**Background**

A regional education authority equips technical colleges for robotics and programming classes. It buys by open tender and needs a desktop robot arm with five axes and a parallel gripper. Students program it to pick up and place small wooden and plastic blocks. The colleges have 8-bit controller boards and keep them. Local technicians do the repairs.

**Goals**

- Carry 30 g in the jaws, also with the arm stretched out level.
- Reach at least 350 mm from the vertical axis to the fingertips, jaws closed.
- Turn at least 160° on each of the five axes, each taken by itself.
- Open the jaws to at least 45 mm. They stay parallel and close fully.
- Supply 100 arms a year.
- Be a cheap product: a college buys a class set, and the tender is decided mainly on price.

**Constraints**

- The foot fits within a circle of 130 mm. Bench boards are plywood and may be drilled or screwed.
- The arm weighs no more than 700 g without controller and supply, so that students can carry it and pack it away.
- The actuators run on 6 V.
- Each controller board has six free digital outputs, no motor drivers and no free inputs for position signals. It stands beside the arm.
- One switch removes power from all axes.
- Use is indoors at 10 to 35 °C, in lessons with frequent starts, stops and wrong commands.
- A technician can replace any actuator with a screwdriver and a small spanner, without soldering.

---

## What the brief sets

The hardest case is the arm stretched level with 30 g in the jaws. The payload then hangs 376 mm from the shoulder: 0.030 × 9.81 × 0.376 = 0.11 N m. The arm's own weight asks for far more, so each gram near the hand matters. The second case is the hand level and square to the forearm, which loads wrist roll as much as wrist pitch.

## Main choices

| Question | Taken | Alternative | Why it loses |
|---|---|---|---|
| Actuator | Hobby servo: motor, reducer, position loop and driver in one case | Stepper with driver | Step and direction for six motors need 12 outputs; there are 6 |
| Elbow drive | Servo at the elbow | Servo at the shoulder, with a rod | Over 160° a 25 mm rod crank ends 10° from dead centre, a lever of 4.3 mm: 0.31 N m then means 71 N in the rod |
| Foot | Screwed to the board | Weighted foot, Ø130 mm | It must resist about 0.49 N m at its edge: 0.49 / (9.81 × 0.065) = 0.77 kg, more than the whole arm may weigh |
| Jaw guide | Parallelogram links | Two racks in slides | A 60 mm finger on a 30 mm slide at friction 0.3 gives 2 × 0.3 × 60 / 30 = 1.2; above 1 it jams |
| Making | Filament printing | Injection moulding | 14 tools for 100 sets a year |

## Holding 30 g at arm's length

The shoulder sits 95 mm above the bench and 11 mm ahead of the waist axis. The upper arm is 120 mm between axes, the forearm 88 mm to its nose, and the wrist 30 mm. Each of the five axes is the output shaft of its own servo.

I take half of a servo's stall torque as its rating. The needs at shoulder, elbow and waist are estimates to be tested.

| Joint | Needs, N m | Rated | Stall |
|---|---|---|---|
| Waist | 0.1 drag | 0.55 | 1.1 |
| Shoulder | 0.67, less 0.26 from a band | 0.55 | 1.1 |
| Elbow | 0.31 | 0.55 | 1.1 |
| Roll, pitch | 0.10 | 0.11 | 0.22 |
| Gripper | 0.02 | 0.08 | 0.16 |

The shoulder alone would exceed its rating. A rubber band from the turntable to the foot of the upper arm pulls 10.5 N on a 25 mm lever, or 0.26 N m, and leaves 0.41. When the band has lost a third of its force, 0.50 remains.

At pitch, the payload takes 0.030 × 9.81 × 0.138 = 0.04 N m. The hand, about 100 g some 60 mm out, takes 0.06. A 9 g servo is rated at 0.08 and would run above that here, so roll and pitch get 13 g metal-geared servos. The gripper keeps the 9 g one.

The links themselves are hardly stressed. Counting only the 4.6 mm floor at the shoulder end of the upper arm, 42 mm wide less its centre bore, as solid: 670 × 21 / 28,100 = 0.5 MPa. Stalled sideways, the waist bends that floor with 6 × 1,100 / (33 × 4.6²) = 9.5 MPa, still far below PLA's 50 or so. Sparse infill is enough; servos, horns and leads set the sizes.

## One-sided joints, and a track at the waist

Each of the five axes hangs on its servo's own output bearings. A fork would hold better, but needs a second plate and bearing at each joint. Whether the play lets the jaws place small blocks is to be tested; if not, the roll axis needs a second bearing.

At the waist, the horn alone sets the turntable's height, 0.3 mm above a greased track 5 mm wide on the drum's rim. The two screws therefore cannot clamp disc to drum. When the arm reaches out, the disc tilts until it leans on the track. That costs up to 0.3 / 48 × 395 = 2.5 mm of sag at the fingertips. The wrist block leans on the forearm's nose in the same way, across 0.4 mm: up to 0.4 / 13.2 × 176 = 5.3 mm more.

## Jaws that stay parallel

One servo turns a toothed crank, which drives a second one at 1:1 (module 1.5, centres 27 mm apart). Cranks and guide links, all 31 mm between pivots, carry the two fingers. The jaws open to 2 × (13.5 + 31 − 18.35) = 52 mm.

At its rating the servo presses with 0.08 / (2 × 0.031) = 1.3 N a jaw. Holding 0.29 N between two rubber pads at friction 0.5 needs 0.3 N a jaw.

Pivot play is the weak point. Near shut, crank and guide link run only 10 mm apart, while the pad is 60 mm out, so play grows six times. All pivots but the driving crank's, which turns on its servo and an M4 screw, are therefore shoulder screws, 4 f9 in holes reamed to 4 H7. Their nuts tighten against the shoulders and leave the links free. The servo can drive the jaws 4.3 mm past shut; play and backlash take about 2 mm of that, 3.2 at worst.

## Leads through a moving arm

The three wrist leads plug into keyed sockets in the forearm's underside. Their extensions arch over the elbow, enter the upper arm and run down a channel of 18 × 9.2 mm. The elbow lead joins them through the elbow cap. A cable tie holds these four on the turntable. The waist lead lies on the base under a printed clip, because a tie there would have to be cut to change the servo. The clip's one screw stands between the lead and a heel 1.5 mm high, and tips the clip down on the 1.3 mm lead. The shoulder lead hangs free over the upright.

Cores and plugs bear 3 A. Three 6 V rails, each limited to 3 A, feed two servos each from one 12 V, 5 A adapter. Its switch stops everything. Adapter, rails and the servos' cut-outs stand beside the arm and are not among its pieces.

## Pieces and how they are made

There are 14 printed designs, 19 pieces an arm, all in PLA. Flat printing lays the beads along the links. Gripper pivot holes are reamed afterwards, because a printed hole is not round enough for the fit.

| Piece | Material, process | What the process asks |
|---|---|---|
| Base | PLA, printed flange down | Track on a 45° slope, no support |
| Turntable | PLA, printed disc down | Support under the recess rim |
| Upper arm, forearm | PLA, printed on their sides | Layers along the link |
| Wrist block | PLA, printed pocket up | Servo seat is a top face |
| Elbow cap, wrist hood | PLA, printed outer face down | Inner side faces up |
| Gripper base | PLA, printed on its cheek | Reamed pivots |
| Gripper cover | PLA, printed top down | Reamed pivots |
| Cranks, guide links, fingers | PLA, printed flat | Reamed pivots |
| Lead clip | PLA, printed on its side | Heel needs no support |
| Servos, horns, leads, plugs, sockets, cable tie | Bought | Horn arms cut short, leads cut to length |
| Screws, nuts, insert | Bought, mostly steel | Pilot holes for tapping screws |
| Band, jaw pads | Bought, rubber | Headed pegs; seats in the fingers |

## Building and repairing

1. Waist servo, lead clip, horn and turntable go on the base, then the shoulder servo, from the side away from the upper arm.
2. The upper arm takes both its horns first, then goes on the shoulder. The band follows.
3. The forearm is filled with its servos and sockets and joined at the elbow. The leads are threaded and the cap closes last.
4. The wrist block goes on before its pitch servo, because the roll horn's centre screw is driven through the empty pocket.
5. The gripper is built aside with the pitch horn on it, screwed to the pitch servo and covered by the hood.

All servos are held by screws. Waist and roll take longest. For the waist servo the upper arm must come off first, since it covers the turntable's screws; for the roll servo, the gripper, pitch servo and wrist block. Spare servos come with leads already cut and crimped.

## Check against the brief

| Target | Verdict |
|---|---|
| 30 g at full reach | At rest within every rating by estimate; to be tested. Roll, pitch and, on an aged band, the shoulder have a tenth in hand at most: if they fail, the hand must get lighter. Starts and stops add to this; how gently programs must ramp them is to be worked out |
| Reach 350 mm | Met: 11 + 120 + 88.4 + 30 + 145.6 = 395 mm |
| 160° an axis | Drawn for 180° at each joint; the servos' order must still ask for that travel. In some poses links, leads or bench shorten it |
| Jaws 45 mm, parallel, closing | Met: 52 mm, on links of equal length, with 4.3 − 3.2 = 1.1 mm left at worst to close; play at the pads to be tested |
| 100 a year | Printing needs no moulds; the printer hours are still to be counted |
| Cheap | Not costed: pieces, printer hours and supply must be priced before the tender |
| Foot within 130 mm | Met: 115 mm |
| 700 g | About 505 g by estimate; to be weighed |
| 6 V, six outputs | Met: one output a servo |
| One switch | Rests on the separate supply, whose adapter switch cuts all three rails. The arm then sags: there are no brakes |
| 10 to 35 °C | PLA suits the room; the seat of a servo held near stall is to be tested, as is gear life under frequent starts. A large servo holding at its rating makes 0.5² × 12 = 3 W and opens no cut-out: its seat's temperature is to be worked out, and near 60 °C another plastic is needed |
| Hand tools, no soldering | Met: all six servos need only screwdriver and spanner, and no soldering. At the waist this rests on the screwed lead clip; a cable tie would have to be cut and replaced |

Still open: there are no hard stops, and students can program past limits held in the controller. Stops must be drawn, or the buyer asked whether a locked library will do. The band needs replacing as it ages, before its pull falls to (0.67 − 0.55) / 0.025 = 4.8 N.

A wrong command can still hold a large servo stalled against link or bench, with 2 × 6 = 12 W going into a seat of PLA, which softens near 60 °C. Each servo therefore has its own cut-out at the rails, which opens when stall current lasts; its current and delay are to be found by test, and six of them add to the price. Jaws told to shut fully on a block stall too, and their cut-out would drop it. Programs must therefore stop them just inside the block's width: 0.3 N a jaw only just holds it at rest, so they should aim nearer the rated 1.3 N, against 0.16 / (2 × 0.031) = 2.6 N at stall. That the cut-out stays closed through a carry is to be tested.

design.py (build123d, millimetres) builds the pieces and their assembly, and ends with product, the parts list, where each made piece names the folder of its shop programs. Its other words: bodies: what moves as one, the first standing still; joins: how the copies of a body hold; joints: a tree, each at 0 in the pose drawn; flexible: thin and springy; loops: pins that close a linkage; couples: gears, screws, belts and cables; springs: their two ends; cables: drawn only; order: each copy with the way it comes from, and how far; show: about six seconds of the product at work; stands: false if it is held, hung or bolted down; mounted: what a wall, door or bench holds; in_place: wound, tied or threaded where it sits; carries: the load of its use; yearly: how many are made in a year; spec: the ratings, loads, sizes and flows of such a product; drives: what moves each axis; tools: tool points with their payload. Part 1 of 2:

FILE: design.py
"""Printed desktop robot arm: five servo axes and a geared parallel gripper."""

import math

from build123d import *


# ---- Axes and pose
WAIST_ANGLE = -54  # heading of the arm
SHOULDER_ANGLE = 113  # upper arm above level
FOREARM_ANGLE = 30  # forearm above level
ROLL_ANGLE = 31
PITCH_ANGLE = -50.5  # hand against the forearm
CRANK_ANGLE = 49  # cranks against the hand
CRANK_SHUT, CRANK_OPEN = 9, 90  # the pads meet; 52 mm between them
CRANK_SQUEEZE = 4  # driven past shut: 4.3 mm at the pads, of which play and backlash take 2 (3.2 at worst) and the rubber the rest
SHOULDER_X, SHOULDER_Z = 11, 95
HORN_PLANE = 2.5  # face of the shoulder and elbow horns, left of the waist axis
UPPER_LENGTH = 120
FORE_LENGTH = 88  # elbow to the nose
ROLL_RISE = 5  # roll axis above the middle of forearm and wrist block
WRIST_LENGTH = 30  # rear face of the wrist block to the pitch axis

# ---- Fits
FIT = 0.3  # between printed faces that pass, and a side round the servos
SLIP = 0.2  # between greased faces that bear on each other
HORN_GAP = 0.4  # between a printed face and a piece whose height a micro servo's horn sets
SNUG = 0.1  # a side, round what is pushed into a pocket
LEAD_IN = 0.5
LINK_GAP = 1.5
SMALL_PILOT, SMALL_PILOT_DEPTH, SMALL_CLEAR, SMALL_SINK = 1.6, 7.2, 2.4, 4.8  # for 2 and 2.2 mm screws
EAR_PILOT, EAR_PILOT_DEPTH = 2.8, 11.2  # for 3.5 tapping screws
PIVOT_HOLE, PIVOT_D = 4, 3.97  # reamed H7, on the 4 f9 shoulders of the pivot screws: play here comes out six times at the pads
LONG_PIVOT, SHORT_PIVOT, PIVOT_THREAD = 25, 20, 6  # lengths of the shoulders, and of the M3 ends
JOURNAL_HOLE, INSERT_HOLE = 4.1, 5
WASHER_T = 0.5

# ---- Standard servo (40 x 20 case, 25-tooth spline): z = 0 is the underside of its ears, the long end lies at -x
STD_LENGTH, STD_WIDTH, STD_AXIS = 40.4, 20, 10.1
STD_EARS, STD_HOLE_X, STD_HOLE_Y, STD_HOLE = 54.5, 49.5, 10, 4.4
STD_UP, STD_DOWN, STD_COLLAR, STD_COLLAR_TOP = 10, 26.7, 13, 11.6
STD_BUMP, STD_BUMP_X = 10, -8
STD_SPLINE, STD_TEETH, STD_SPLINE_TOP, STD_HORN_TOP = 5.9, 25, 15.4, 16.6
STD_MIDDLE = STD_AXIS - STD_LENGTH / 2
STD_HOLES = [(STD_MIDDLE + i * STD_HOLE_X / 2, j * STD_HOLE_Y / 2) for i in (-1, 1) for j in (-1, 1)]
EAR = 2.5  # thickness of the ears, both sizes of servo
LEAD_RISE = 4  # lead above the servo's floor
BOOT_LENGTH, BOOT_W, BOOT_H = 1, 4.8, 3
HORN_D, HORN_T, HORN_SCREW_R = 21, 3, 7
HORN_RING_D, HORN_RING_H = 8.6, 1.2  # the pilot on the round horn

# ---- Micro servo (23 x 12 case, 21-tooth spline), in the same coordinates
MIC_LENGTH, MIC_WIDTH, MIC_AXIS = 22.8, 12.2, 6.1
MIC_EARS, MIC_HOLE_X, MIC_HOLE = 32.3, 27.8, 2
MIC_UP, MIC_DOWN, MIC_COLLAR, MIC_COLLAR_TOP = 6.8, 15.9, 11.6, 10.8
MIC_BUMP, MIC_BUMP_X = 5.6, -6.6
MIC_SPLINE, MIC_TEETH, MIC_SPLINE_TOP, MIC_HORN_TOP = 4.8, 21, 13.8, 15
MIC_MIDDLE = MIC_AXIS - MIC_LENGTH / 2
MIC_HOLES = [(MIC_MIDDLE + i * MIC_HOLE_X / 2, 0) for i in (-1, 1)]
ARM_HORN_T, ARM_HORN_HUB, ARM_HORN_TIP = 1.5, 7.2, 4.4  # the four-arm horn
ARM_HORN_R, ARM_HORN_HOLE = 5.5, 2.1  # its inner holes, drilled out; the arms are cut off beyond them
HORN_SINK = 0.8  # pocket that clocks it in the cheek; the driving crank's is shallower
ARM_HORN_PILOT = 4.3  # takes the head of the centre screw

# ---- Leads and JR servo plugs
STD_CORE, MIC_CORE = 1.3, 1.1
PLUG_LENGTH, PLUG_W, PLUG_H, PIN_PITCH, PIN, PIN_LENGTH = 14, 7.8, 2.6, 2.54, 0.64, 5
PIN_GRIP = 0.04  # the contacts close a little under the pins
SOCKET_LENGTH, SOCKET_W, SOCKET_H = 23, 10.5, 4  # JR extension socket, over its shroud
LANE = 4.1  # the leads lie side by side in forearm and upper arm
TIE_R, TIE_W, TIE_T, TIE_HEAD = 5, 2.5, 1, (5, 4.7, 3.6)  # cable tie 2.5 x 100, drawn tight

# ---- Base
DISC_Z = 55  # face of the waist horn, which alone sets the turntable's height
DRUM_D, DRUM_H, DRUM_WALL, DRUM_FLOOR = 96, DISC_Z - FIT, 2.4, 2
TRACK_W, TRACK_T = 5, 1  # the rim widens to a greased track, on which the turntable leans when the arm reaches out
FLANGE_D, FLANGE_T, FLANGE_ROUND = 115, 5, 2.5
BENCH_CIRCLE, BENCH_HOLE = 104, 3.4
BASE_HEADING = 90  # the waist lead leaves at the back
PIER_LENGTH, PIER_WIDTH, RIB_T, RIB_H = 9, 27, 2.4, 20
SEAT_D, SEAT_H = 66, 12  # ring on the floor, braced to the wall
PORT_W, PORT_H, PORT_Z = 12, 8, 15
SADDLE_X, SADDLE_Y, SADDLE_LENGTH, SADDLE_W, SADDLE_H = 39.5, 2, 13, 12, 12.4  # the waist lead is clamped down here, at y = 0
LEAD_CLIP = Pos(38, 0, SADDLE_H)  # far enough inside the track to lift straight out
CLIP_LENGTH, CLIP_T, CLIP_GAP = 6, 2, STD_CORE + 0.2
CLIP_TIP, CLIP_SCREW_Y, CLIP_HEEL, CLIP_SKIRT = -3.2, 4.5, 6.2, 3

# ---- Turntable
DISC_D, DISC_T, DISC_ROUND = 96, 5, 2.5
UPRIGHT_R, UPRIGHT_T, UPRIGHT_RIM = 22.5, 19, 2.4
UPRIGHT_FRONT, UPRIGHT_BACK, UPRIGHT_NECK_R, UPRIGHT_BACK_R = 24, -34, 10, 25
SERVO_SLANT = 40
HOOK_X, HOOK_H, HOOK_POST, HOOK_POST_T, HOOK_WEB = -28, 7, 6.5, 5, (3, 1.2)  # post for the band, and its web to the upright; the band passes between web and peg
DISC_TIE = Pos(-39, -5, DISC_T + 3)  # holds the arm's leads down, under the upper arm's sweep

# ---- Upper arm
END_R, END_FLARE, SHANK_W, UPPER_T, UPPER_BEVEL = 21, 75, 37, 19, 2.5
HEAD_T, RAMP_FROM, RAMP_TO = 16, 70, 100  # the link thins toward the elbow
RECESS_R, RECESS_FLOOR, ACCESS_HOLE = 16.5, 4.6, 7
MOUTH_R, MOUTH_X = 8, 13
CHANNEL_W, CHANNEL_H, CHANNEL_ROOF = 18, 9.2, 2.5
SLOT_X, SLOT_LENGTH, SLOT_H, SLOT_ROUND = 88, 16, 8.4, 2  # the wrist leads enter at the rear edge
LUG_R, LUG_ANGLE, LUG_W, LUG_T = 29, 126, 7.2, 3.2  # the band clears the hub at both ends of the range
PEG_D, PEG_H, PEG_HEAD, PEG_HEAD_T = 5, 5.4, 8, 0.7  # at both ends of the band
CAP_T, CAP_HOLE = 2, 8.5
CAP_FOOT_D, CAP_FOOT_R, CAP_LUG, CAP_SINK = 4, 13, (7, 6), 2.2
CAP_SCREW = Plane(origin=(0, END_R, (HEAD_T - CAP_T - RECESS_FLOOR) / 2), z_dir=(0, 1, 0)).location  # in the rear edge, above the recess's floor
BAND_T, BAND_W, BAND_FREE = 1.1, 5, 56  # free length all round; fitted, 57 to 132 over the shoulder's range
BAND_Z = LUG_T + PEG_H / 2

# ---- Forearm
FORE_H, FORE_T, FORE_TAIL, FORE_BEVEL = 38, 20, 4, 0.6
NOSE_BULGE, NOSE_FROM, NOSE_FULL, NOSE_BEVEL = 8, 35, 48, 4.5
WELL_RIM, WELL_R, WELL_LENGTH = 2.3, 13, 36  # recess for the elbow servo's ears
ROLL_SIDE = -LINK_GAP + NOSE_BULGE - (FORE_T + NOSE_BULGE) / 2
ROLL_FACE = FORE_LENGTH + HORN_GAP  # the wrist block runs clear of the nose, and leans on it when the servo's shaft tilts
ROLL_SEAT = ROLL_FACE + ARM_HORN_T - MIC_HORN_TOP  # where the roll servo's ears lie
ROLL_PLANE = Plane(origin=(ROLL_SEAT, ROLL_RISE, ROLL_SIDE), x_dir=(0, 1, 0), z_dir=(1, 0, 0))
ROLL_WALL, POCKET_W, NOSE_RECESS = 5.6, 14, (8, 2.4)
SOCKET_X, SOCKET_WALL, SOCKET_LEDGE = 49.5, 1.2, 2  # seat of the three wrist sockets, open to the underside

# ---- Wrist block
BLOCK_R, BLOCK_W, BLOCK_WALL, BLOCK_REAR, BLOCK_BEVEL = 16.5, 28, 2.6, 8.2, 0.8
PITCH_HORN = 18.3  # face of the pitch horn, from the middle of the wrist: the servo's seat falls on a whole layer

# ---- Gripper: x forward from the pitch axis, y to the left, z up
PLATE_TOP, PLATE_T, PLATE_FROM, PLATE_WING, PLATE_EYE, PLATE_ROUND = 5, 9, 20, 26.5, 4.4, 4
CHEEK_R, CHEEK_T, CHEEK_HEEL, CHEEK_TOE = 13, 5.4, 16, 30
GEAR_X, MODULE, TEETH, BACKLASH, GEAR_T = 47, 1.5, 18, 0.3, 5.6
GEAR_Y = MODULE * TEETH / 2
HUB_R, FIRST_TOOTH, SECTOR_TEETH = 10.5, 75, 7  # the sector starts 75 degrees from the arm
CRANK_LENGTH, BAR_W, LINK_T, LINK_EYE, LINK_BEVEL, COLLAR_D = 31, 8, 3.4, 5.2, 0.4, 7
GUIDE_X, GUIDE_Y = 21, 6.5  # guide pivots: ahead of the gears, off the middle
FINGER_LENGTH, FINGER_FLAT, FINGER_TIP, FINGER_EYE, FINGER_BEVEL = 68, 15, 7.5, 5, 0.8
FINGER_BACK, FINGER_HOLLOW = [(50, -3), (24, 4)], (34, -8.5)  # the bow of the outer and the inner edge
JAW = -GEAR_Y - CRANK_LENGTH * math.sin(math.radians(CRANK_SHUT))  # the pad, from the finger's crank pivot
PAD_X, PAD_LENGTH, PAD_W, PAD_T, PAD_PROUD = 60, 10, 7, 1.5, 1
TOE_IN = 0.5  # the pads lie flat once the pivots' play is taken up
PAD = Pos(PAD_X, JAW) * Rot(0, 0, -TOE_IN) * Rot(-90, 0, 0)  # z from its face into the finger
COVER_T, COVER_WING, COVER_ROUND, COVER_BEVEL, WINDOW_D, WINDOW_X = 4.4, 64, 5, 1, 13, 9
PEDESTAL, COVER_SCREW_X = (12, 16), 18  # the cover stands on it, and is screwed from under the plate
FIXED_PIVOTS = [(GEAR_X, -GEAR_Y), (GEAR_X + GUIDE_X, GUIDE_Y), (GEAR_X + GUIDE_X, -GUIDE_Y)]
CRANK_Z = PLATE_TOP + SLIP
GRIP_HORN = CRANK_Z + HORN_SINK
COVER_Z = CRANK_Z + GEAR_T + SLIP
COVER_TOP = COVER_Z + COVER_T
LOWER_LINK_Z = PLATE_TOP - PLATE_T - SLIP - LINK_EYE
DRIVING_Z, DRIVING_T = PLATE_TOP + HORN_GAP, COVER_Z - PLATE_TOP - 2 * HORN_GAP  # the driving crank is fast on its horn, clear of plate and cover
DRIVING_BOSS, DRIVEN_BOSS = SHORT_PIVOT - PLATE_T - HORN_GAP - SLIP, COVER_TOP - CRANK_Z

# ---- Wrist hood, in the gripper's coordinates
HOOD_H, HOOD_REAR, HOOD_CORNER, HOOD_HOLE = 15, -16, 6, 7
HOOD_SIDE, HOOD_RIDGE, HOOD_INNER, HOOD_FAR = -31, -25.5, -15, 8
HOOD_FACE = (13, 7, -12.5)  # the flat side: half its length, its top, its bottom
HOOD_SLOT, HOOD_SLOT_AT = (12, 7), (27, -4.5)
HOOD_SCREWS, PLATE_GRIP = [(25, -12.5), (25, 3.5)], 3  # from under the plate
PLATE_SCREWS = [*HOOD_SCREWS, (GEAR_X + COVER_SCREW_X, 0)]

ON_FLOOR = (Align.CENTER, Align.CENTER, Align.MIN)
FLIP = Rot(180, 0, 0)


def polar(radius, angle):
    return Vector(radius * math.cos(math.radians(angle)), radius * math.sin(math.radians(angle)))


def pear(r0, r1, length):
    """Two circles, at the origin and at x = length, and the tangents between them."""
    angle = math.degrees(math.acos((r0 - r1) / length))
    far = Vector(length, 0)
    with BuildSketch() as shape:
        with BuildLine():
            ThreePointArc(polar(r0, angle), (-r0, 0), polar(r0, -angle))
            Line(polar(r0, -angle), far + polar(r1, -angle))
            ThreePointArc(far + polar(r1, -angle), (length + r1, 0), far + polar(r1, angle))
            Line(far + polar(r1, angle), polar(r0, angle))
        make_face()
    return shape.sketch


def spline_section(diameter, teeth):
    with BuildSketch() as shape:
        Polygon(*[polar(diameter / 2 - 0.25 * (k % 2), 180 * k / teeth) for k in range(2 * teeth)], align=None)
    return shape.sketch


def servo_window(length, width, middle, depth):
    """Room for a servo's case from z = 0 up, with a lead-in at z = 0."""
    with BuildPart() as window:
        with BuildSketch():
            with Locations((middle, 0)):
                Rectangle(length + 2 * FIT + 2 * LEAD_IN, width + 2 * FIT + 2 * LEAD_IN)
        extrude(amount=LEAD_IN, taper=45)
        with Locations((middle, 0)):
            Box(length + 2 * FIT, width + 2 * FIT, depth, align=ON_FLOOR)
    return window.part


def standard_seat(depth):
    """What a wall loses to a standard servo that enters shaft first, its window so deep; z = 0 is the face of the horn."""
    ears = EAR - STD_HORN_TOP
    with BuildPart() as seat:
        with Locations((0, 0, ears)):
            add(servo_window(STD_LENGTH, STD_WIDTH, STD_MIDDLE, depth))
            with Locations(*STD_HOLES):
                Cylinder(EAR_PILOT / 2, EAR_PILOT_DEPTH, align=ON_FLOOR)
            Cylinder(STD_WIDTH / 2, -ears, align=ON_FLOOR)
            with Locations((STD_BUMP_X, 0)):
                Cylinder(STD_BUMP / 2 + LEAD_IN, STD_COLLAR_TOP - EAR + LEAD_IN, align=ON_FLOOR)
        with Locations((0, 0, -HORN_T - LEAD_IN)):
            Cylinder(HORN_D / 2 + 1, HORN_T, align=ON_FLOOR)
    return seat.part


def horn_seat(depth):
    """Pilot bore for a round horn at z = 0, and its two screw holes."""
    with BuildPart() as seat:
        Cone(HORN_RING_D / 2 + FIT / 2 + LEAD_IN, HORN_RING_D / 2 + FIT / 2, LEAD_IN, align=ON_FLOOR)
        Cylinder(HORN_RING_D / 2 + FIT / 2, depth, align=ON_FLOOR)
        with PolarLocations(HORN_SCREW_R, 2):
            Cylinder(SMALL_CLEAR / 2, DISC_T, align=ON_FLOOR)
    return seat.part


def pivot_bore(length, diameter=PIVOT_HOLE):
    """A running hole from z = 0 up, with a lead-in at both ends."""
    radius = diameter / 2
    with BuildPart() as bore:
        with BuildSketch(Plane.XZ):
            Polygon((0, 0), (radius + FIT, 0), (radius, FIT), (radius, length - FIT), (radius + FIT, length), (0, length), align=None)
        revolve(axis=Axis.Z)
    return bore.part


def tie_tunnel():
    """Way for a cable tie round the y axis."""
    with BuildPart() as tunnel:
        with BuildSketch(Plane.XZ):
            Circle(TIE_R + 2 * TIE_T)
            Circle(TIE_R, mode=Mode.SUBTRACT)
        extrude(amount=(TIE_W + 1) / 2, both=True)
    return tunnel.part


def band_peg():
    """From z = 0 up; the cone under its head keeps the band on."""
    cone = (PEG_HEAD - PEG_D) / 2
    with BuildPart() as peg:
        Cylinder(PEG_D / 2, PEG_H, align=ON_FLOOR)
        with Locations((0, 0, PEG_H)):
            Cone(PEG_D / 2, PEG_HEAD / 2, cone, align=ON_FLOOR)
        with Locations((0, 0, PEG_H + cone)):
            Cylinder(PEG_HEAD / 2, PEG_HEAD_T, align=ON_FLOOR)
    return peg.part


def arm_horn_outline(play):
    with BuildSketch() as shape:
        with PolarLocations(0, 4):
            add(pear(ARM_HORN_HUB / 2 + play, ARM_HORN_TIP / 2 + play, ARM_HORN_R))
    return shape.sketch


def arm_horn_seat(sink, screws, depth):
    """What a link loses to a four-arm horn whose face lies at z = 0: the pocket that clocks it, and pilot holes for its screws."""
    with BuildPart() as seat:
        extrude(arm_horn_outline(SNUG), sink, dir=(0, 0, -1))
        with PolarLocations(ARM_HORN_R, screws):
            Cylinder(SMALL_PILOT / 2, depth, align=ON_FLOOR)
    return seat.part


# ---- Printed pieces


def make_base():
    ears = DISC_Z - STD_HORN_TOP
    bore = DRUM_D / 2 - DRUM_WALL
    with BuildPart() as base:
        Cylinder(FLANGE_D / 2, FLANGE_T, align=ON_FLOOR)
        fillet(base.edges().sort_by(Axis.Z)[-1], FLANGE_ROUND)
        chamfer(base.edges().sort_by(Axis.Z)[0], LEAD_IN)
        Cylinder(DRUM_D / 2, DRUM_H, align=ON_FLOOR)
        with Locations((0, 0, DRUM_FLOOR)):
            Cylinder(bore, DRUM_H, align=ON_FLOOR, mode=Mode.SUBTRACT)
        with BuildSketch(Plane.XZ):  # the track, on a slope that prints without support
            inner, under = DRUM_D / 2 - TRACK_W, DRUM_H - TRACK_T
            Polygon((bore, DRUM_H), (inner, DRUM_H), (inner, under), (bore, under - (bore - inner)), align=None)
        revolve(axis=Axis.Z)
        with BuildSketch():  # seat ring and the ribs that brace it to the wall
            Circle(SEAT_D / 2 + RIB_T)
            with PolarLocations(0, 2, start_angle=60, angular_range=120):
                Rectangle(2 * bore + DRUM_WALL, RIB_T)
            Circle(SEAT_D / 2, mode=Mode.SUBTRACT)
        extrude(amount=SEAT_H)
        with BuildSketch():  # webs beside the servo
            with Locations((STD_MIDDLE, 0)):
                Rectangle(STD_LENGTH + PIER_LENGTH, PIER_WIDTH)
                Rectangle(STD_LENGTH + PIER_LENGTH, PIER_WIDTH - 2 * RIB_T, mode=Mode.SUBTRACT)
        extrude(amount=RIB_H)
        with BuildSketch():  # piers under the servo's ears
            with Locations((STD_MIDDLE, 0)):
                RectangleRounded(STD_LENGTH + 2 * FIT + 2 * PIER_LENGTH, PIER_WIDTH, 2)
                Rectangle(STD_LENGTH + 2 * FIT, PIER_WIDTH, mode=Mode.SUBTRACT)
        extrude(amount=ears)
        tops = base.edges().filter_by(Axis.Y).filter_by_position(Axis.Z, ears - 0.1, ears + 0.1).sort_by(Axis.X)
        chamfer(tops[1:3], LEAD_IN)
        with Locations(*[(x, y, ears) for x, y in STD_HOLES]):
            Hole(EAR_PILOT / 2, EAR_PILOT_DEPTH)
        with BuildSketch(Plane.XY.offset(SEAT_H)):  # groove for the boot and the lead folded down beside it
            with Locations((STD_AXIS, 0)):
                RectangleRounded(2 * (BOOT_LENGTH + STD_CORE + FIT), BOOT_W + 2 * FIT, 1)
        extrude(amount=DRUM_H, mode=Mode.SUBTRACT)
        with BuildSketch(Plane.YZ.offset(STD_AXIS)) as arch:  # passes the plug
            with Locations((0, ears - STD_DOWN + LEAD_RISE)):
                Rectangle(PORT_W, PORT_W)
            chamfer(arch.vertices().group_by(Axis.Y)[-1], PORT_W / 3)
        extrude(amount=PIER_LENGTH + 1, mode=Mode.SUBTRACT)
        with Locations((SADDLE_X, SADDLE_Y)):
            Box(SADDLE_LENGTH, SADDLE_W, SADDLE_H, align=ON_FLOOR)
        with Locations(LEAD_CLIP * Pos(0, CLIP_SCREW_Y, 0)):
            Hole(SMALL_PILOT / 2, SMALL_PILOT_DEPTH)
        with BuildSketch(Plane.YZ.offset(bore - 2)):  # port in the wall
            with Locations((0, PORT_Z)):
                RectangleRounded(PORT_W, PORT_H, 3)
        extrude(amount=DRUM_WALL + 3, mode=Mode.SUBTRACT)
        with Locations((0, 0, FLANGE_T)):
            with PolarLocations(BENCH_CIRCLE / 2, 4, start_angle=45):
                Hole(BENCH_HOLE / 2)
    return base.part


def make_lead_clip():
    """z = 0 is the top of the saddle, the lead along x. The screw, between lead and heel, tips the clip down on the lead; the skirt keeps it from turning."""
    skirt, top = SADDLE_Y + SADDLE_W / 2 + FIT, CLIP_GAP + CLIP_T
    with BuildPart() as clip:
        with BuildSketch(Plane.YZ):
            Polygon((CLIP_TIP, CLIP_GAP), (CLIP_HEEL, CLIP_GAP), (CLIP_HEEL, 0), (skirt, 0), (skirt, -CLIP_SKIRT),
                    (skirt + CLIP_T, -CLIP_SKIRT), (skirt + CLIP_T, top), (CLIP_TIP, top), align=None)
        extrude(amount=CLIP_LENGTH / 2, both=True)
        with Locations((0, CLIP_SCREW_Y, top)):
            Hole(SMALL_CLEAR / 2)
    return clip.part


def upright_outline(inset):
    """Side view of the upright, z = 0 at the underside of the disc."""
    centre, radius = Vector(SHOULDER_X, SHOULDER_Z - DISC_Z), UPRIGHT_R - inset
    front, back = UPRIGHT_FRONT - inset, UPRIGHT_BACK + inset
    crest = centre + polar(radius, 90 + SERVO_SLANT)
    knee = Vector(back, crest.Y - (crest.X - back) * math.tan(math.radians(SERVO_SLANT)))
    neck = Vector(front, centre.Y - math.sqrt(radius**2 - (front - centre.X) ** 2))
    with BuildSketch() as shape:
        with BuildLine():
            Polyline(crest, knee, (back, DISC_T), (front, DISC_T), neck)
            ThreePointArc(neck, centre + polar(radius, 0), crest)
        make_face()
        fillet(shape.vertices().sort_by_distance(knee)[0], UPRIGHT_BACK_R - inset)
        fillet(shape.vertices().sort_by_distance(neck)[0], UPRIGHT_NECK_R + inset)
    return shape.sketch


def make_turntable():
    face = HORN_PLANE + LINK_GAP
    horn = Pos(SHOULDER_X, HORN_PLANE, SHOULDER_Z - DISC_Z) * Rot(90, 0, SERVO_SLANT)
    with BuildPart() as table:
        Cylinder(DISC_D / 2, DISC_T, align=ON_FLOOR)
        fillet(table.edges().sort_by(Axis.Z)[-1], DISC_ROUND)
        chamfer(table.edges().sort_by(Axis.Z)[0], LEAD_IN)
        extrude(Plane.XZ.offset(-face) * upright_outline(0), UPRIGHT_T, dir=(0, 1, 0))
        ears = HORN_PLANE + STD_HORN_TOP - EAR
        extrude(Plane.XZ.offset(-ears) * upright_outline(UPRIGHT_RIM), UPRIGHT_T, dir=(0, 1, 0), mode=Mode.SUBTRACT)
        add(horn * standard_seat(UPRIGHT_T), mode=Mode.SUBTRACT)
        add(horn_seat(DISC_T - 2), mode=Mode.SUBTRACT)  # blind, over the centre screw
        add(DISC_TIE * tie_tunnel(), mode=Mode.SUBTRACT)
        post = HORN_PLANE - LUG_T - PEG_H
        with BuildSketch(Plane.XY.offset(DISC_T)):  # post for the band
            with Locations((HOOK_X, post - HOOK_POST_T / 2)):
                RectangleRounded(HOOK_POST, HOOK_POST_T, 1)
        extrude(amount=HOOK_H + HOOK_POST / 2)
        with Locations((HOOK_X, (post + face) / 2, DISC_T)):
            Box(HOOK_WEB[0], face - post, HOOK_WEB[1], align=ON_FLOOR)
        with Locations(Pos(HOOK_X, post, DISC_T + HOOK_H) * Rot(-90, 0, 0)):
            add(band_peg())
    return table.part


def make_upper_arm():
    far = Vector(UPPER_LENGTH, 0)
    with BuildPart() as arm:
        with BuildSketch():
            with BuildLine():
                foot = ThreePointArc(polar(END_R, END_FLARE), (-END_R, 0), polar(END_R, -END_FLARE))
                head = ThreePointArc(far - polar(END_R, END_FLARE), (UPPER_LENGTH + END_R, 0), far - polar(END_R, -END_FLARE))
                Spline(foot @ 1, (UPPER_LENGTH / 3, -SHANK_W / 2), (2 * UPPER_LENGTH / 3, -SHANK_W / 2), head @ 0, tangents=(foot % 1, head % 0))
                Spline(head @ 1, (2 * UPPER_LENGTH / 3, SHANK_W / 2), (UPPER_LENGTH / 3, SHANK_W / 2), foot @ 0, tangents=(head % 1, foot % 0))
            make_face()
        extrude(amount=UPPER_T, dir=(0, 0, 1))
        with BuildSketch(Plane.XZ):
            Polygon((RAMP_FROM, UPPER_T), (RAMP_TO, HEAD_T), (2 * UPPER_LENGTH, HEAD_T), (2 * UPPER_LENGTH, UPPER_T), align=None)
        extrude(amount=2 * END_R, both=True, mode=Mode.SUBTRACT)
        chamfer([edge for edge in arm.edges() if edge.bounding_box().min.Z > HEAD_T - 1 and edge.geom_type != GeomType.LINE], UPPER_BEVEL)
        extrude(Pos(0, 0, RECESS_FLOOR) * pear(RECESS_R, MOUTH_R, MOUTH_X), UPPER_T, dir=(0, 0, 1), mode=Mode.SUBTRACT)
        with Locations((UPPER_LENGTH, 0, RECESS_FLOOR)):
            Cylinder(RECESS_R, UPPER_T, align=ON_FLOOR, mode=Mode.SUBTRACT)
        with BuildSketch(Plane.YZ) as channel:  # for the leads, from recess to recess
            with Locations((0, RECESS_FLOOR + CHANNEL_H / 2)):
                Rectangle(CHANNEL_W, CHANNEL_H)
            chamfer(channel.vertices().group_by(Axis.Y)[-1], CHANNEL_ROOF)
        extrude(amount=UPPER_LENGTH, mode=Mode.SUBTRACT)
        with BuildSketch(Plane.XZ) as slot:  # in the rear edge
            with Locations((SLOT_X, RECESS_FLOOR + SLOT_H / 2)):
                Rectangle(SLOT_LENGTH, SLOT_H)
            fillet(slot.vertices().group_by(Axis.Y)[-1], SLOT_ROUND)
        extrude(amount=-END_R, mode=Mode.SUBTRACT)
        with Locations((0, 0), (UPPER_LENGTH, 0)):
            add(horn_seat(HORN_RING_H), mode=Mode.SUBTRACT)
            with Locations((0, 0, HORN_RING_H)):  # a cone prints without support
                Cone(HORN_RING_D / 2 + FIT / 2, ACCESS_HOLE / 2, 1.2, align=ON_FLOOR, mode=Mode.SUBTRACT)
            Cylinder(ACCESS_HOLE / 2, RECESS_FLOOR, align=ON_FLOOR, mode=Mode.SUBTRACT)
        with Locations(Pos(UPPER_LENGTH, 0, RECESS_FLOOR) * CAP_SCREW):
            CounterBoreHole(SMALL_CLEAR / 2, SMALL_SINK / 2, CAP_SINK, END_R - RECESS_R + 1)
        with BuildSketch():  # lug and peg for the band
            with Locations(Rot(0, 0, LUG_ANGLE) * Pos((LUG_R + END_R) / 2, 0)):
                SlotCenterToCenter(LUG_R - END_R, LUG_W)
        extrude(amount=LUG_T)
        with Locations(Pos(polar(LUG_R, LUG_ANGLE)) * Pos(0, 0, LUG_T)):
            add(band_peg())
    return arm.part


def make_elbow_cap():
    """Goes on last, from outside, over the threaded lead. z = 0 is the floor of the upper arm's recess."""
    top = HEAD_T - RECESS_FLOOR
    reach, width = CAP_LUG
    with BuildPart() as cap:
        with Locations((0, 0, top - CAP_T)):
            Cylinder(RECESS_R - FIT, CAP_T, align=ON_FLOOR)
        chamfer(cap.edges().sort_by(Axis.Z)[0], FIT)
        with BuildSketch():  # a lug that the screw draws against the wall, and two feet
            with Locations((0, RECESS_R)):
                Rectangle(width, 2 * reach)
            Circle(RECESS_R, mode=Mode.INTERSECT)
            with PolarLocations(CAP_FOOT_R, 2, start_angle=225, angular_range=180):
                Circle(CAP_FOOT_D / 2)
        extrude(amount=top - CAP_T)
        with Locations(CAP_SCREW):
            Hole(SMALL_PILOT / 2, END_R - RECESS_R + reach)
        with Locations((0, 0, top)):
            CounterSinkHole(CAP_HOLE / 2, CAP_HOLE / 2 + LEAD_IN, counter_sink_angle=90)
    return cap.part


def make_forearm():
    """x along the link from the elbow, y up, z = 0 at the face of the elbow horn."""
    back = -LINK_GAP - FORE_T
    with BuildPart() as arm:
        with BuildSketch(Plane.XY.offset(back)):
            with Locations((-FORE_TAIL, 0)):
                Circle(FORE_H / 2)
                Rectangle(FORE_TAIL + NOSE_FROM, FORE_H, align=(Align.MIN, Align.CENTER))
        extrude(amount=FORE_T)
        rims = arm.edges().group_by(Axis.Z)
        chamfer((rims[0] + rims[-1]).filter_by_position(Axis.X, -FORE_H, NOSE_FROM - 1), FORE_BEVEL)
        for x, thickness, bevel in (NOSE_FROM, FORE_T, FORE_BEVEL), (NOSE_FULL, FORE_T + NOSE_BULGE, NOSE_BEVEL):
            with BuildSketch(Plane.YZ.offset(x)) as section:
                with Locations((0, back + thickness / 2)):
                    Rectangle(FORE_H, thickness)
                chamfer(section.vertices(), bevel)
        loft(ruled=True)
        extrude(arm.faces().sort_by(Axis.X)[-1], FORE_LENGTH - NOSE_FULL)
        recess = pear(FORE_H / 2 - WELL_RIM, WELL_R, WELL_LENGTH)
        extrude(Pos(-FORE_TAIL, 0, EAR - STD_HORN_TOP) * recess, FORE_T, dir=(0, 0, -1), mode=Mode.SUBTRACT)
        add(Rot(0, 0, 180) * standard_seat(STD_UP - EAR + LEAD_IN), mode=Mode.SUBTRACT)
        seat_x, seat_z = 2 * LANE + SOCKET_H + 2 * SNUG, SOCKET_W + 2 * SNUG
        underside = Plane(origin=(SOCKET_X, -FORE_H / 2, ROLL_SIDE), x_dir=(1, 0, 0), z_dir=(0, 1, 0))
        front = ROLL_SEAT - ROLL_WALL - SOCKET_X
        for rear, floor in (seat_x / 2 + SOCKET_WALL, 0), (NOSE_FULL - SOCKET_X, SOCKET_LENGTH + SOCKET_LEDGE):
            with BuildSketch(underside.offset(floor)):  # pocket for the roll servo, open above and below, and for the leads above the sockets
                with Locations(((rear + front) / 2, 0)):
                    RectangleRounded(front - rear, POCKET_W, 1)
            extrude(amount=FORE_H, mode=Mode.SUBTRACT)
        with BuildSketch(underside):  # seat for the sockets, with a lead-in
            Rectangle(seat_x + 2 * FIT, seat_z + 2 * FIT)
        extrude(amount=FIT, taper=45, mode=Mode.SUBTRACT)
        with Locations(underside):
            Box(seat_x, seat_z, SOCKET_LENGTH, align=ON_FLOOR, mode=Mode.SUBTRACT)
            Box(seat_x, PLUG_W + 2 * FIT, FORE_H, align=ON_FLOOR, mode=Mode.SUBTRACT)  # passes their leads and plugs, and leaves two ledges
        with Locations(Pos(FORE_LENGTH, ROLL_RISE, ROLL_SIDE) * Rot(0, 90, 0)):  # the heads of the horn's screws turn here
            Hole(*NOSE_RECESS)
        with BuildSketch(ROLL_PLANE):  # room for its ears
            with Locations((MIC_MIDDLE, 0)):
                RectangleRounded(MIC_EARS + 2 * FIT, POCKET_W, 1)
        extrude(amount=FORE_LENGTH - ROLL_SEAT, mode=Mode.SUBTRACT)
        add(ROLL_PLANE * (FLIP * servo_window(MIC_LENGTH, MIC_WIDTH, MIC_MIDDLE, ROLL_WALL + 1)), mode=Mode.SUBTRACT)
        with BuildSketch(ROLL_PLANE):  # notch that lets its lead pass, and slots for its two bolts
            with Locations((MIC_AXIS, 0)):
                Rectangle(2 * (MIC_CORE + FIT), 3 * MIC_CORE + 2 * FIT)
            with Locations((MIC_MIDDLE, 0)):
                SlotCenterToCenter(MIC_HOLE_X, SMALL_CLEAR)
        extrude(amount=-ROLL_WALL, mode=Mode.SUBTRACT)
    return arm.part


def make_wrist_block():
    """The origin is on the pitch axis, z along it toward the horn."""
    floor = PITCH_HORN - MIC_HORN_TOP + EAR
    rear = Plane(origin=(-WRIST_LENGTH, ROLL_RISE, 0), x_dir=(0, 1, 0), z_dir=(1, 0, 0))
    with BuildPart() as block:
        with BuildSketch() as outline:
            Circle(BLOCK_R)
            Rectangle(WRIST_LENGTH, 2 * BLOCK_R, align=(Align.MAX, Align.CENTER))
            fillet(outline.vertices().group_by(Axis.X)[0], 2)
        extrude(amount=BLOCK_W / 2, both=True)
        chamfer(block.edges().group_by(Axis.Z)[0] + block.edges().group_by(Axis.Z)[-1], BLOCK_BEVEL)
        with BuildSketch(Plane.XY.offset(floor)) as pocket:
            Circle(BLOCK_R - BLOCK_WALL)
            Rectangle(WRIST_LENGTH - BLOCK_REAR, 2 * (BLOCK_R - BLOCK_WALL), align=(Align.MAX, Align.CENTER))
            fillet(pocket.vertices().group_by(Axis.X)[0], 1.5)
        extrude(amount=-BLOCK_W, mode=Mode.SUBTRACT)
        with Locations((0, 0, floor)):
            add(servo_window(MIC_LENGTH, MIC_WIDTH, MIC_MIDDLE, MIC_UP - EAR + LEAD_IN), mode=Mode.SUBTRACT)
            with Locations(*MIC_HOLES):
                Cylinder(SMALL_PILOT / 2, SMALL_PILOT_DEPTH, align=ON_FLOOR, mode=Mode.SUBTRACT)
        with BuildSketch(Plane.XY.offset(floor)):  # opening for the gear case
            Circle(MIC_COLLAR / 2 + LEAD_IN)
            with Locations((MIC_BUMP_X, 0)):
                Circle(MIC_BUMP / 2 + LEAD_IN)
        extrude(amount=BLOCK_W, mode=Mode.SUBTRACT)
        add(rear.offset(ARM_HORN_T) * arm_horn_seat(ARM_HORN_T, 4, SMALL_PILOT_DEPTH), mode=Mode.SUBTRACT)
        with BuildSketch(rear):  # way for the roll horn's centre screw and its driver
            Circle(SMALL_SINK / 2)
        extrude(amount=WRIST_LENGTH + BLOCK_R, mode=Mode.SUBTRACT)
    return block.part


def cheek_outline(play):
    radius = CHEEK_R + play
    with BuildSketch() as shape:
        with BuildLine():
            ThreePointArc((0, radius), (-radius, 0), (0, -radius))
            Polyline((0, -radius), (CHEEK_HEEL, -radius), (CHEEK_TOE, PLATE_TOP - PLATE_T), (CHEEK_TOE, PLATE_TOP + play), (PLATE_FROM + play, radius), (0, radius))
        make_face()
    return shape.sketch


def make_gripper_base():
    outer = -PITCH_HORN - CHEEK_T
    under = PLATE_TOP - PLATE_T
    nose_x, nose_y = GEAR_X + GUIDE_X, GUIDE_Y + PLATE_EYE
    servo = Pos(GEAR_X, GEAR_Y, GRIP_HORN - MIC_HORN_TOP + EAR) * Rot(0, 0, 90)
    with BuildPart() as base:
        with BuildSketch(Plane.XY.offset(under)) as plate:
            Polygon((PLATE_FROM, outer), (GEAR_X + 7, outer), (nose_x - 2, -nose_y), (nose_x + PLATE_EYE, -nose_y), (nose_x + PLATE_EYE, nose_y), (nose_x - 2, nose_y),
                    (GEAR_X + HUB_R, PLATE_WING), (GEAR_X - HUB_R, PLATE_WING), (PLATE_FROM + 6, HOOD_FAR), (PLATE_FROM, HOOD_FAR), align=None)
            fillet(plate.vertices().filter_by_position(Axis.X, CHEEK_TOE, nose_x + BAR_W), PLATE_ROUND)
        extrude(amount=PLATE_T)
        extrude(Plane.XZ.offset(-outer) * cheek_outline(0), CHEEK_T + HORN_SINK, dir=(0, 1, 0))
        with BuildSketch(Plane(servo)):  # frame under the plate for the servo's ears
            with Locations((MIC_MIDDLE, 0)):
                RectangleRounded(MIC_EARS, MIC_WIDTH + 5, 2)
        extrude(amount=PLATE_T / 2)
        with Locations(servo):
            add(servo_window(MIC_LENGTH, MIC_WIDTH, MIC_MIDDLE, MIC_HORN_TOP), mode=Mode.SUBTRACT)
            with Locations(*MIC_HOLES):
                Cylinder(SMALL_PILOT / 2, SMALL_PILOT_DEPTH, align=ON_FLOOR, mode=Mode.SUBTRACT)
        with Locations((GEAR_X, GEAR_Y, PLATE_TOP)):  # the horn swings here
            Hole(ARM_HORN_R + ARM_HORN_TIP / 2 + LEAD_IN, PLATE_TOP - GRIP_HORN + MIC_HORN_TOP - MIC_COLLAR_TOP)
        with Locations(*[(x, y, under) for x, y in FIXED_PIVOTS]):
            add(pivot_bore(PLATE_T), mode=Mode.SUBTRACT)
        with Locations(*[Pos(x, y, under) * FLIP for x, y in PLATE_SCREWS]):
            CounterBoreHole(SMALL_CLEAR / 2, SMALL_SINK / 2, PLATE_T - PLATE_GRIP, PLATE_T)
        with Locations(Plane.XZ.offset(PITCH_HORN)):
            add(arm_horn_seat(HORN_SINK, 4, CHEEK_T), mode=Mode.SUBTRACT)
            Cylinder(ARM_HORN_PILOT / 2, CHEEK_T, align=ON_FLOOR, mode=Mode.SUBTRACT)
    return base.part


def make_wrist_hood():
    """A faceted saddle that drops over the cheek and bridges the root of the plate."""
    cheek = -PITCH_HORN - CHEEK_T - FIT
    teeth = GEAR_X - MODULE * (TEETH + 2) / 2 - LEAD_IN
    front = GEAR_X - HUB_R - LEAD_IN
    half, top, bottom = HOOD_FACE
    rim = [(HOOD_REAR, HOOD_CORNER - HOOD_H), (HOOD_REAR + HOOD_CORNER, -HOOD_H), (CHEEK_HEEL, -HOOD_H), (teeth, HOOD_CORNER - HOOD_H),
           (teeth, HOOD_H), (HOOD_REAR + HOOD_CORNER, HOOD_H), (HOOD_REAR, HOOD_H - HOOD_CORNER)]
    rise = 4 * HOOD_CORNER / (teeth - CHEEK_HEEL)  # keeps the lower front facet flat
    face = [(-half, bottom + 4), (4 - half, bottom), (half - 4, bottom), (half, bottom + rise), (half, top), (2 - half, top), (-half, top - 2)]
    with BuildPart() as hood:
        with BuildSketch(Plane.XZ.offset(-HOOD_RIDGE)):
            Polygon(*rim, align=None)
        with BuildSketch(Plane.XZ.offset(-HOOD_SIDE)):
            Polygon(*face, align=None)
        loft(ruled=True)
        with BuildSketch(Plane.XZ.offset(-HOOD_RIDGE)):
            Polygon(*rim, align=None)
        extrude(amount=HOOD_RIDGE - HOOD_INNER)
        with BuildSketch(Plane.XY.offset(PLATE_TOP)):  # bridge
            Polygon((PLATE_FROM - 1, cheek), (front, cheek), (front, HOOD_FAR - 4), (front - 4, HOOD_FAR), (PLATE_FROM - 1, HOOD_FAR), align=None)
        extrude(amount=HOOD_H - PLATE_TOP)
        with BuildSketch(Plane.XZ.offset(-cheek)):  # open below, for plate and horn
            Polygon((-CHEEK_R - FIT, -HOOD_H), (front, -HOOD_H), (front, PLATE_TOP), (PLATE_FROM - 1, PLATE_TOP), (PLATE_FROM - 1, CHEEK_R + FIT),
                    (-CHEEK_R / 2, CHEEK_R + FIT), (-CHEEK_R - FIT, CHEEK_R / 2), align=None)
        extrude(amount=cheek - HOOD_INNER, mode=Mode.SUBTRACT)
        extrude(Plane.XZ.offset(-cheek) * cheek_outline(FIT), CHEEK_T + HORN_SINK + 2 * FIT, dir=(0, 1, 0), mode=Mode.SUBTRACT)
        with Locations((teeth, 0, PLATE_TOP)):  # the gears pass under its lip
            Box(HUB_R, -2 * HOOD_RIDGE, COVER_Z - PLATE_TOP, align=(Align.MIN, Align.CENTER, Align.MIN), mode=Mode.SUBTRACT)
        with Locations((*HOOD_SLOT_AT, PLATE_TOP)):
            Box(*HOOD_SLOT, HOOD_H, align=ON_FLOOR, mode=Mode.SUBTRACT)
        with BuildSketch(Plane.XZ):  # reaches the pitch horn's centre screw
            Circle(HOOD_HOLE / 2)
        extrude(amount=-HOOD_SIDE, mode=Mode.SUBTRACT)
        with Locations(*[(x, y, PLATE_TOP) for x, y in HOOD_SCREWS]):
            Cylinder(SMALL_PILOT / 2, SMALL_PILOT_DEPTH, align=ON_FLOOR, mode=Mode.SUBTRACT)
    return hood.part


def tooth_outline():
    """One involute tooth along +x, 20 degrees of pressure angle."""
    pitch_r = MODULE * TEETH / 2
    base_r, tip_r, root_r = pitch_r * math.cos(math.radians(20)), pitch_r + MODULE, pitch_r - 1.25 * MODULE

    def involute(radius):
        angle = math.acos(base_r / radius)
        return math.degrees(math.tan(angle) - angle)

    half = 90 / TEETH - math.degrees(BACKLASH / 4 / pitch_r) + involute(pitch_r)
    radii = [base_r, (base_r + pitch_r) / 2, pitch_r, pitch_r + MODULE / 2, tip_r]
    right, left = ([polar(r, side * (half - involute(r))) for r in radii] for side in (-1, 1))
    with BuildSketch() as shape:
        with BuildLine():
            Spline(*right)
            ThreePointArc(right[-1], (tip_r, 0), left[-1])
            Spline(*left[::-1])
            Polyline(left[0], polar(root_r - 2, half), polar(root_r - 2, -half), right[0])
        make_face()
    return shape.sketch


def crank_blank(side, first_tooth, thickness, bore, boss):
    """Gear sector and arm, the arm along +x. side: 1 for the left crank, -1 for the right."""
    root_r, step = MODULE * (TEETH / 2 - 1.25), 360 / TEETH
    angles = [-side * (first_tooth + k * step) for k in range(SECTOR_TEETH)]
    with BuildPart() as crank:
        with Locations((CRANK_LENGTH, 0)):  # boss, level with the cover
            Cylinder(BAR_W / 2, boss, align=ON_FLOOR)
        chamfer(crank.edges().sort_by(Axis.Z)[-1], FIT)
        with BuildSketch():
            with BuildLine():
                start, end = angles[0] + side * step / 2, angles[-1] - side * step / 2
                ThreePointArc(polar(root_r, start), polar(root_r, angles[SECTOR_TEETH // 2]), polar(root_r, end))
                Polyline(polar(root_r, end), (0, 0), polar(root_r, start))
            make_face()
            Circle(HUB_R)
            with Locations((CRANK_LENGTH / 2, 0)):
                SlotCenterToCenter(CRANK_LENGTH, BAR_W)
            with Locations(*[Rot(0, 0, angle) for angle in angles]):
                add(tooth_outline())
        extrude(amount=thickness, dir=(0, 0, 1))
        add(pivot_bore(thickness, bore), mode=Mode.SUBTRACT)
        with Locations((CRANK_LENGTH, 0)):
            add(pivot_bore(boss), mode=Mode.SUBTRACT)
    return crank.part


def make_driving_crank():
    sink = GRIP_HORN - DRIVING_Z
    with BuildPart() as crank:
        add(crank_blank(1, FIRST_TOOTH, DRIVING_T, JOURNAL_HOLE, DRIVING_BOSS))
        with Locations((0, 0, sink)):
            add(arm_horn_seat(sink, 2, DRIVING_T), mode=Mode.SUBTRACT)
    return crank.part


def make_driven_crank():
    with BuildPart() as crank:
        add(crank_blank(-1, FIRST_TOOTH + 180 / TEETH, GEAR_T, PIVOT_HOLE, DRIVEN_BOSS))
    return crank.part


def make_guide_link():
    """The collars on its eyes face plate and finger."""
    with BuildPart() as link:
        with BuildSketch():
            with Locations((CRANK_LENGTH / 2, 0)):
                SlotCenterToCenter(CRANK_LENGTH, BAR_W)
        extrude(amount=LINK_T)
        chamfer(link.edges().group_by(Axis.Z)[0] + link.edges().group_by(Axis.Z)[-1], LINK_BEVEL)
        with Locations((0, 0), (CRANK_LENGTH, 0)):
            Cylinder(COLLAR_D / 2, LINK_EYE, align=ON_FLOOR)
            add(pivot_bore(LINK_EYE), mode=Mode.SUBTRACT)
    return link.part


def make_finger():
    """The left finger, its crank pivot at the origin; turned over, it is the right one."""
    guide = Vector(GUIDE_X, GUIDE_Y - GEAR_Y)
    flank = math.degrees(math.atan2(guide.Y, guide.X)) - 90
    heel, tip = Vector(FINGER_LENGTH - FINGER_FLAT, JAW + PAD_PROUD), Vector(FINGER_LENGTH, JAW + FINGER_TIP)
    with BuildPart() as finger:
        with BuildSketch() as outline:
            with BuildLine():
                eye = ThreePointArc(polar(FINGER_EYE, 90), polar(FINGER_EYE, 180), polar(FINGER_EYE, flank))
                knuckle = ThreePointArc(*[guide + polar(FINGER_EYE, angle) for angle in (flank, -90, -65)])
                Line(eye @ 1, knuckle @ 0)
                Spline(knuckle @ 1, FINGER_HOLLOW, heel, tangents=(knuckle % 1, polar(1, -25)))
                Polyline(heel, (FINGER_LENGTH, heel.Y), tip)
                Spline(tip, *FINGER_BACK, eye @ 0, tangents=(polar(1, 155), eye % 0))
            make_face()
            fillet(outline.vertices().sort_by_distance(heel)[0], 6)
            fillet(outline.vertices().group_by(Axis.X)[-1], 2)
        extrude(amount=PLATE_T / 2, both=True)
        chamfer(finger.edges().group_by(Axis.Z)[0] + finger.edges().group_by(Axis.Z)[-1], FINGER_BEVEL)
        with Locations((0, 0, -PLATE_T / 2), (guide.X, guide.Y, -PLATE_T / 2)):
            add(pivot_bore(PLATE_T), mode=Mode.SUBTRACT)
        with Locations(PAD):  # seat for the pad
            Box(PAD_LENGTH + 2 * SNUG, 2 * PLATE_T, PAD_T, align=ON_FLOOR, mode=Mode.SUBTRACT)
    return finger.part

def make_gripper_cover():
    """The origin is under the cover, between the gears' axes."""
    reach = CRANK_LENGTH - BAR_W / 2 - 1  # the cranks' bosses swing round this edge
    gear = Vector(0, GEAR_Y)
    front, wing, heel = gear + polar(reach, 0), gear + polar(reach, COVER_WING), Vector(-HUB_R, GEAR_Y + 4)
    with BuildPart() as cover:
        with BuildSketch() as outline:
            with BuildLine():
                Line((reach, 0), front)
                ThreePointArc(front, gear + polar(reach, COVER_WING / 2), wing)
                Polyline(wing, heel, (-HUB_R, 0))
                mirror(about=Plane.XZ)
            make_face()
            fillet(outline.vertices().filter_by(lambda corner: abs(corner.Y) > GEAR_Y + 1), COVER_ROUND)
        extrude(amount=COVER_T, dir=(0, 0, 1))
        chamfer(cover.edges().group_by(Axis.Z)[-1], COVER_BEVEL)
        with BuildSketch():  # pads over the guide links
            with Locations((GUIDE_X, -GUIDE_Y), (GUIDE_X, GUIDE_Y)):
                Circle(COLLAR_D / 2)
        extrude(amount=LINK_EYE - GEAR_T)
        with BuildSketch():  # pedestal and rear foot: they keep the cover off the gears
            with Locations((COVER_SCREW_X + 1, 0)):
                Rectangle(*PEDESTAL)
            with Locations((WINDOW_X, 0)):
                Circle(WINDOW_D / 2, mode=Mode.SUBTRACT)
            with GridLocations(0, 2 * GEAR_Y, 1, 2):
                Circle(GEAR_Y + MODULE + LEAD_IN, mode=Mode.SUBTRACT)
            with Locations((GUIDE_X + BAR_W / 2, GUIDE_Y + BAR_W / 2), (GUIDE_X + BAR_W / 2, -GUIDE_Y - BAR_W / 2)):  # the links swing here
                RectangleRounded(2 * (BAR_W + FIT), 2 * (BAR_W + FIT), BAR_W / 2 + FIT, mode=Mode.SUBTRACT)
            Polygon((-HUB_R, 2.2), (-HUB_R, -2.2), (3 - HUB_R, 0), align=None)
        extrude(amount=PLATE_TOP - COVER_Z)
        with Locations((COVER_SCREW_X, 0, PLATE_TOP - COVER_Z)):
            Cylinder(SMALL_PILOT / 2, SMALL_PILOT_DEPTH, align=ON_FLOOR, mode=Mode.SUBTRACT)
        with Locations((WINDOW_X, 0, COVER_T)):
            CounterSinkHole(WINDOW_D / 2, WINDOW_D / 2 + COVER_BEVEL, COVER_T, 90)
        for x, y in FIXED_PIVOTS:
            pad = (GEAR_T - LINK_EYE) * (x > GEAR_X)
            add(Pos(x - GEAR_X, y, -pad) * pivot_bore(COVER_T + pad), mode=Mode.SUBTRACT)
        with Locations((0, GEAR_Y)):  # for an M4 heat-set insert
            Hole(INSERT_HOLE / 2)
    return cover.part


# ---- Bought pieces


def make_standard_servo():
    with BuildPart() as case:
        with BuildSketch(Plane.XY.offset(-STD_DOWN)):
            with Locations((STD_MIDDLE, 0)):
                RectangleRounded(STD_LENGTH, STD_WIDTH, 1)
        extrude(amount=STD_DOWN + STD_UP)
        with BuildSketch(Plane.XY.offset(-4), Plane.XY.offset(7 - STD_DOWN)):  # seams between lid, middle and floor
            with Locations((STD_MIDDLE, 0)):
                Rectangle(STD_LENGTH + 1, STD_WIDTH + 1)
                RectangleRounded(STD_LENGTH - 0.5, STD_WIDTH - 0.5, 1, mode=Mode.SUBTRACT)
        extrude(amount=0.25, mode=Mode.SUBTRACT)
        with BuildSketch():
            with Locations((STD_MIDDLE, 0)):
                RectangleRounded(STD_EARS, STD_WIDTH, 1.6)
            with Locations(*STD_HOLES):
                Circle(STD_HOLE / 2, mode=Mode.SUBTRACT)
        extrude(amount=EAR)
        with BuildSketch(Plane.XY.offset(STD_UP)):
            Circle(STD_COLLAR / 2)
            with Locations((STD_BUMP_X, 0)):
                Circle(STD_BUMP / 2)
        extrude(amount=STD_COLLAR_TOP - STD_UP)
        with Locations((0, 0, STD_COLLAR_TOP)):
            Hole(STD_SPLINE / 2 + 0.05, 8)
        with Locations((STD_AXIS + BOOT_LENGTH / 2, 0, LEAD_RISE - STD_DOWN)):
            Box(BOOT_LENGTH, BOOT_W, BOOT_H)
        with Locations(Location((STD_MIDDLE, 0, -STD_DOWN), (180, 0, 0))):  # wells of the four case screws
            with GridLocations(STD_LENGTH - 5, STD_WIDTH - 5, 2, 2):
                Hole(1.7, 1)
    return case.part


def servo_output(spline, teeth, collar_top, top, screw, depth):
    with BuildPart() as shaft:
        with Locations((0, 0, collar_top - depth)):
            Cylinder(spline / 2, depth + 0.4, align=ON_FLOOR)
        extrude(Pos(0, 0, collar_top) * spline_section(spline, teeth), top - collar_top)
        with Locations((0, 0, top)):
            Hole(screw / 2, 2 * screw + 0.5)
    return shaft.part


def make_standard_output():
    return servo_output(STD_SPLINE, STD_TEETH, STD_COLLAR_TOP, STD_SPLINE_TOP, 3, 8)


def make_round_horn():
    """z = 0 is the face that the link lies on. Its screws take the whole plate: each holds over 300 N against 40 N of pull."""
    hub = STD_COLLAR_TOP + 0.5 - STD_HORN_TOP
    with BuildPart() as horn:
        with Locations((0, 0, -HORN_T)):
            Cylinder(HORN_D / 2, HORN_T, align=ON_FLOOR)
        with Locations((0, 0, hub)):
            Cylinder(HORN_RING_D / 2, HORN_RING_H - hub, align=ON_FLOOR)
        chamfer(horn.edges().sort_by(Axis.Z)[-1], FIT)
        extrude(Pos(0, 0, hub) * spline_section(STD_SPLINE + 0.04, STD_TEETH), STD_SPLINE_TOP - STD_HORN_TOP - hub, mode=Mode.SUBTRACT)
        with Locations((0, 0, HORN_RING_H)):
            CounterBoreHole(1.6, 3, HORN_RING_H)
        with PolarLocations(HORN_SCREW_R, 4):
            Hole(SMALL_PILOT / 2)
    return horn.part


def make_micro_servo():
    with BuildPart() as case:
        with BuildSketch(Plane.XY.offset(-MIC_DOWN)):
            with Locations((MIC_MIDDLE, 0)):
                RectangleRounded(MIC_LENGTH, MIC_WIDTH, 0.6)
        extrude(amount=MIC_DOWN + MIC_UP)
        with BuildSketch(Plane.XY.offset(3.6), Plane.XY.offset(6 - MIC_DOWN)):  # seams
            with Locations((MIC_MIDDLE, 0)):
                Rectangle(MIC_LENGTH + 1, MIC_WIDTH + 1)
                RectangleRounded(MIC_LENGTH - 0.5, MIC_WIDTH - 0.5, 0.6, mode=Mode.SUBTRACT)
        extrude(amount=0.25, mode=Mode.SUBTRACT)
        with BuildSketch():
            with Locations((MIC_MIDDLE, 0)):
                RectangleRounded(MIC_EARS, MIC_WIDTH, 1)
            with Locations(*MIC_HOLES):
                Circle(MIC_HOLE / 2, mode=Mode.SUBTRACT)
        extrude(amount=EAR)
        with BuildSketch(Plane.XY.offset(MIC_UP)):
            Circle(MIC_COLLAR / 2)
            with Locations((MIC_BUMP_X, 0)):
                Circle(MIC_BUMP / 2)
        extrude(amount=MIC_COLLAR_TOP - MIC_UP)
        with Locations((0, 0, MIC_COLLAR_TOP)):
            Hole(MIC_SPLINE / 2 + 0.05, 6)
    return case.part


def make_micro_output():
    return servo_output(MIC_SPLINE, MIC_TEETH, MIC_COLLAR_TOP, MIC_SPLINE_TOP, 2, 6)


def make_arm_horn():
    """z = 0 is the face that the link lies on."""
    hub = MIC_COLLAR_TOP + 0.5 - MIC_HORN_TOP
    with BuildPart() as horn:
        extrude(arm_horn_outline(0), ARM_HORN_T, dir=(0, 0, -1))
        with Locations((0, 0, hub)):
            Cylinder(ARM_HORN_HUB / 2 - 0.2, -hub, align=ON_FLOOR)
        extrude(Pos(0, 0, hub) * spline_section(MIC_SPLINE + 0.04, MIC_TEETH), MIC_SPLINE_TOP - MIC_HORN_TOP - hub, mode=Mode.SUBTRACT)
        Hole(1.1)
        with PolarLocations(ARM_HORN_R, 4):
            Hole(ARM_HORN_HOLE / 2)
    return horn.part


def pan_screw(d, length, head_d, head_h, point):
    """Cross-recessed pan head on z = 0, the shank toward -z; point: length of a tapping screw's cone."""
    tip, run = (0.1 * d, point) if point else (0.38 * d, 0.12 * d)
    with BuildPart() as screw:
        with BuildSketch(Plane.XZ):
            with BuildLine():
                Polyline((0.3 * head_d, head_h), (0, head_h), (0, -length), (tip, -length), (d / 2, run - length), (d / 2, 0), (head_d / 2, 0), (head_d / 2, 0.4 * head_h))
                TangentArc((head_d / 2, 0.4 * head_h), (0.3 * head_d, head_h), tangent=(0, 1))
            make_face()
        revolve(axis=Axis.Z)
        with BuildSketch(Plane.XZ, Plane.YZ):
            Polygon((-0.27 * head_d, head_h), (-0.08 * head_d, 0.3 * head_h), (0.08 * head_d, 0.3 * head_h), (0.27 * head_d, head_h), align=None)
        extrude(amount=0.06 * head_d, both=True, mode=Mode.SUBTRACT)
    return screw.part


def make_ear_screw():
    return pan_screw(3.5, 13, 6.6, 2.9, 2.8)


def make_short_screw():
    return pan_screw(2, 6, 3.8, 1.7, 1.6)


def make_small_screw():
    return pan_screw(2, 8, 3.8, 1.7, 1.6)


def make_long_screw():
    return pan_screw(2.2, 9.5, 4.2, 1.8, 1.8)


def make_horn_screw():
    return pan_screw(3, 6, 5.6, 2.4, 0)


def make_micro_horn_screw():
    return pan_screw(2, 5, 4, 1.6, 0)


def make_servo_bolt():
    return pan_screw(2, 12, 4, 1.6, 0)


def shoulder_screw(length):
    """Pan head on z = 0, a plain shoulder so long, and an M3 end; the nut is tightened against the shoulder."""
    with BuildPart() as screw:
        add(pan_screw(3, length + PIVOT_THREAD, 8, 2.6, 0))
        with Locations((0, 0, -length)):
            Cylinder(PIVOT_D / 2, length, align=ON_FLOOR)
    return screw.part


def make_long_pivot():
    return shoulder_screw(LONG_PIVOT)


def make_short_pivot():
    return shoulder_screw(SHORT_PIVOT)


def make_journal_screw():
    return pan_screw(4, 6, 8, 3.1, 0)


def flat_washer(bore, outside, thickness):
    with BuildPart() as washer:
        Cylinder(outside / 2, thickness, align=ON_FLOOR)
        Hole(bore / 2)
    return washer.part


def make_washer():
    return flat_washer(3.2, 7, WASHER_T)


def make_horn_washer():
    return flat_washer(2.7, 6, WASHER_T)


def nylon_insert_nut(d, flats, hexagon, height):
    with BuildPart() as nut:
        with BuildSketch():
            RegularPolygon(flats / 2, 6, major_radius=False)
        extrude(amount=hexagon)
        with BuildSketch(Plane.XZ):
            Polygon((0, 0), (flats / 2, 0), (0.6 * flats, 0.06 * flats), (0.6 * flats, hexagon - 0.06 * flats), (flats / 2, hexagon), (0, hexagon), align=None)
        revolve(axis=Axis.Z, mode=Mode.INTERSECT)
        Cylinder(0.47 * flats, height, align=ON_FLOOR)
        fillet(nut.edges().sort_by(Axis.Z)[-1], 0.15 * d)
        Hole(d / 2)
    return nut.part


def make_locknut():
    return nylon_insert_nut(3, 5.5, 2.4, 4)


def make_small_locknut():
    return nylon_insert_nut(2, 4, 1.8, 2.8)


def make_cable_tie():
    """Closed round the y axis, its tail cut off at the head."""
    with BuildPart() as tie:
        with BuildSketch(Plane.XZ):
            for radius, mode in (TIE_R + TIE_T, Mode.ADD), (TIE_R, Mode.SUBTRACT):
                Circle(radius, mode=mode)
                Rectangle(radius, radius, align=(Align.MIN, Align.MIN), mode=mode)
        extrude(amount=TIE_W / 2, both=True)
        with Locations((TIE_R + TIE_T / 2, 0, TIE_R)):
            Box(*TIE_HEAD, align=ON_FLOOR)
    return tie.part


def make_insert():
    with BuildPart() as insert:
        with Locations((0, 0, -4)):
            Cylinder(INSERT_HOLE / 2, 4, align=ON_FLOOR)
        Hole(2)
    return insert.part


def make_jaw_pad():
    with BuildPart() as pad:
        Box(PAD_LENGTH, PAD_W, PAD_T, align=ON_FLOOR)
    return pad.part


def plug_section(play):
    """Across a three-pole housing; the two bevels key it."""
    with BuildSketch() as shape:
        Rectangle(PLUG_W + 2 * play, PLUG_H + 2 * play)
        chamfer(shape.vertices().group_by(Axis.Y)[-1], 0.6 + play)
    return shape.sketch
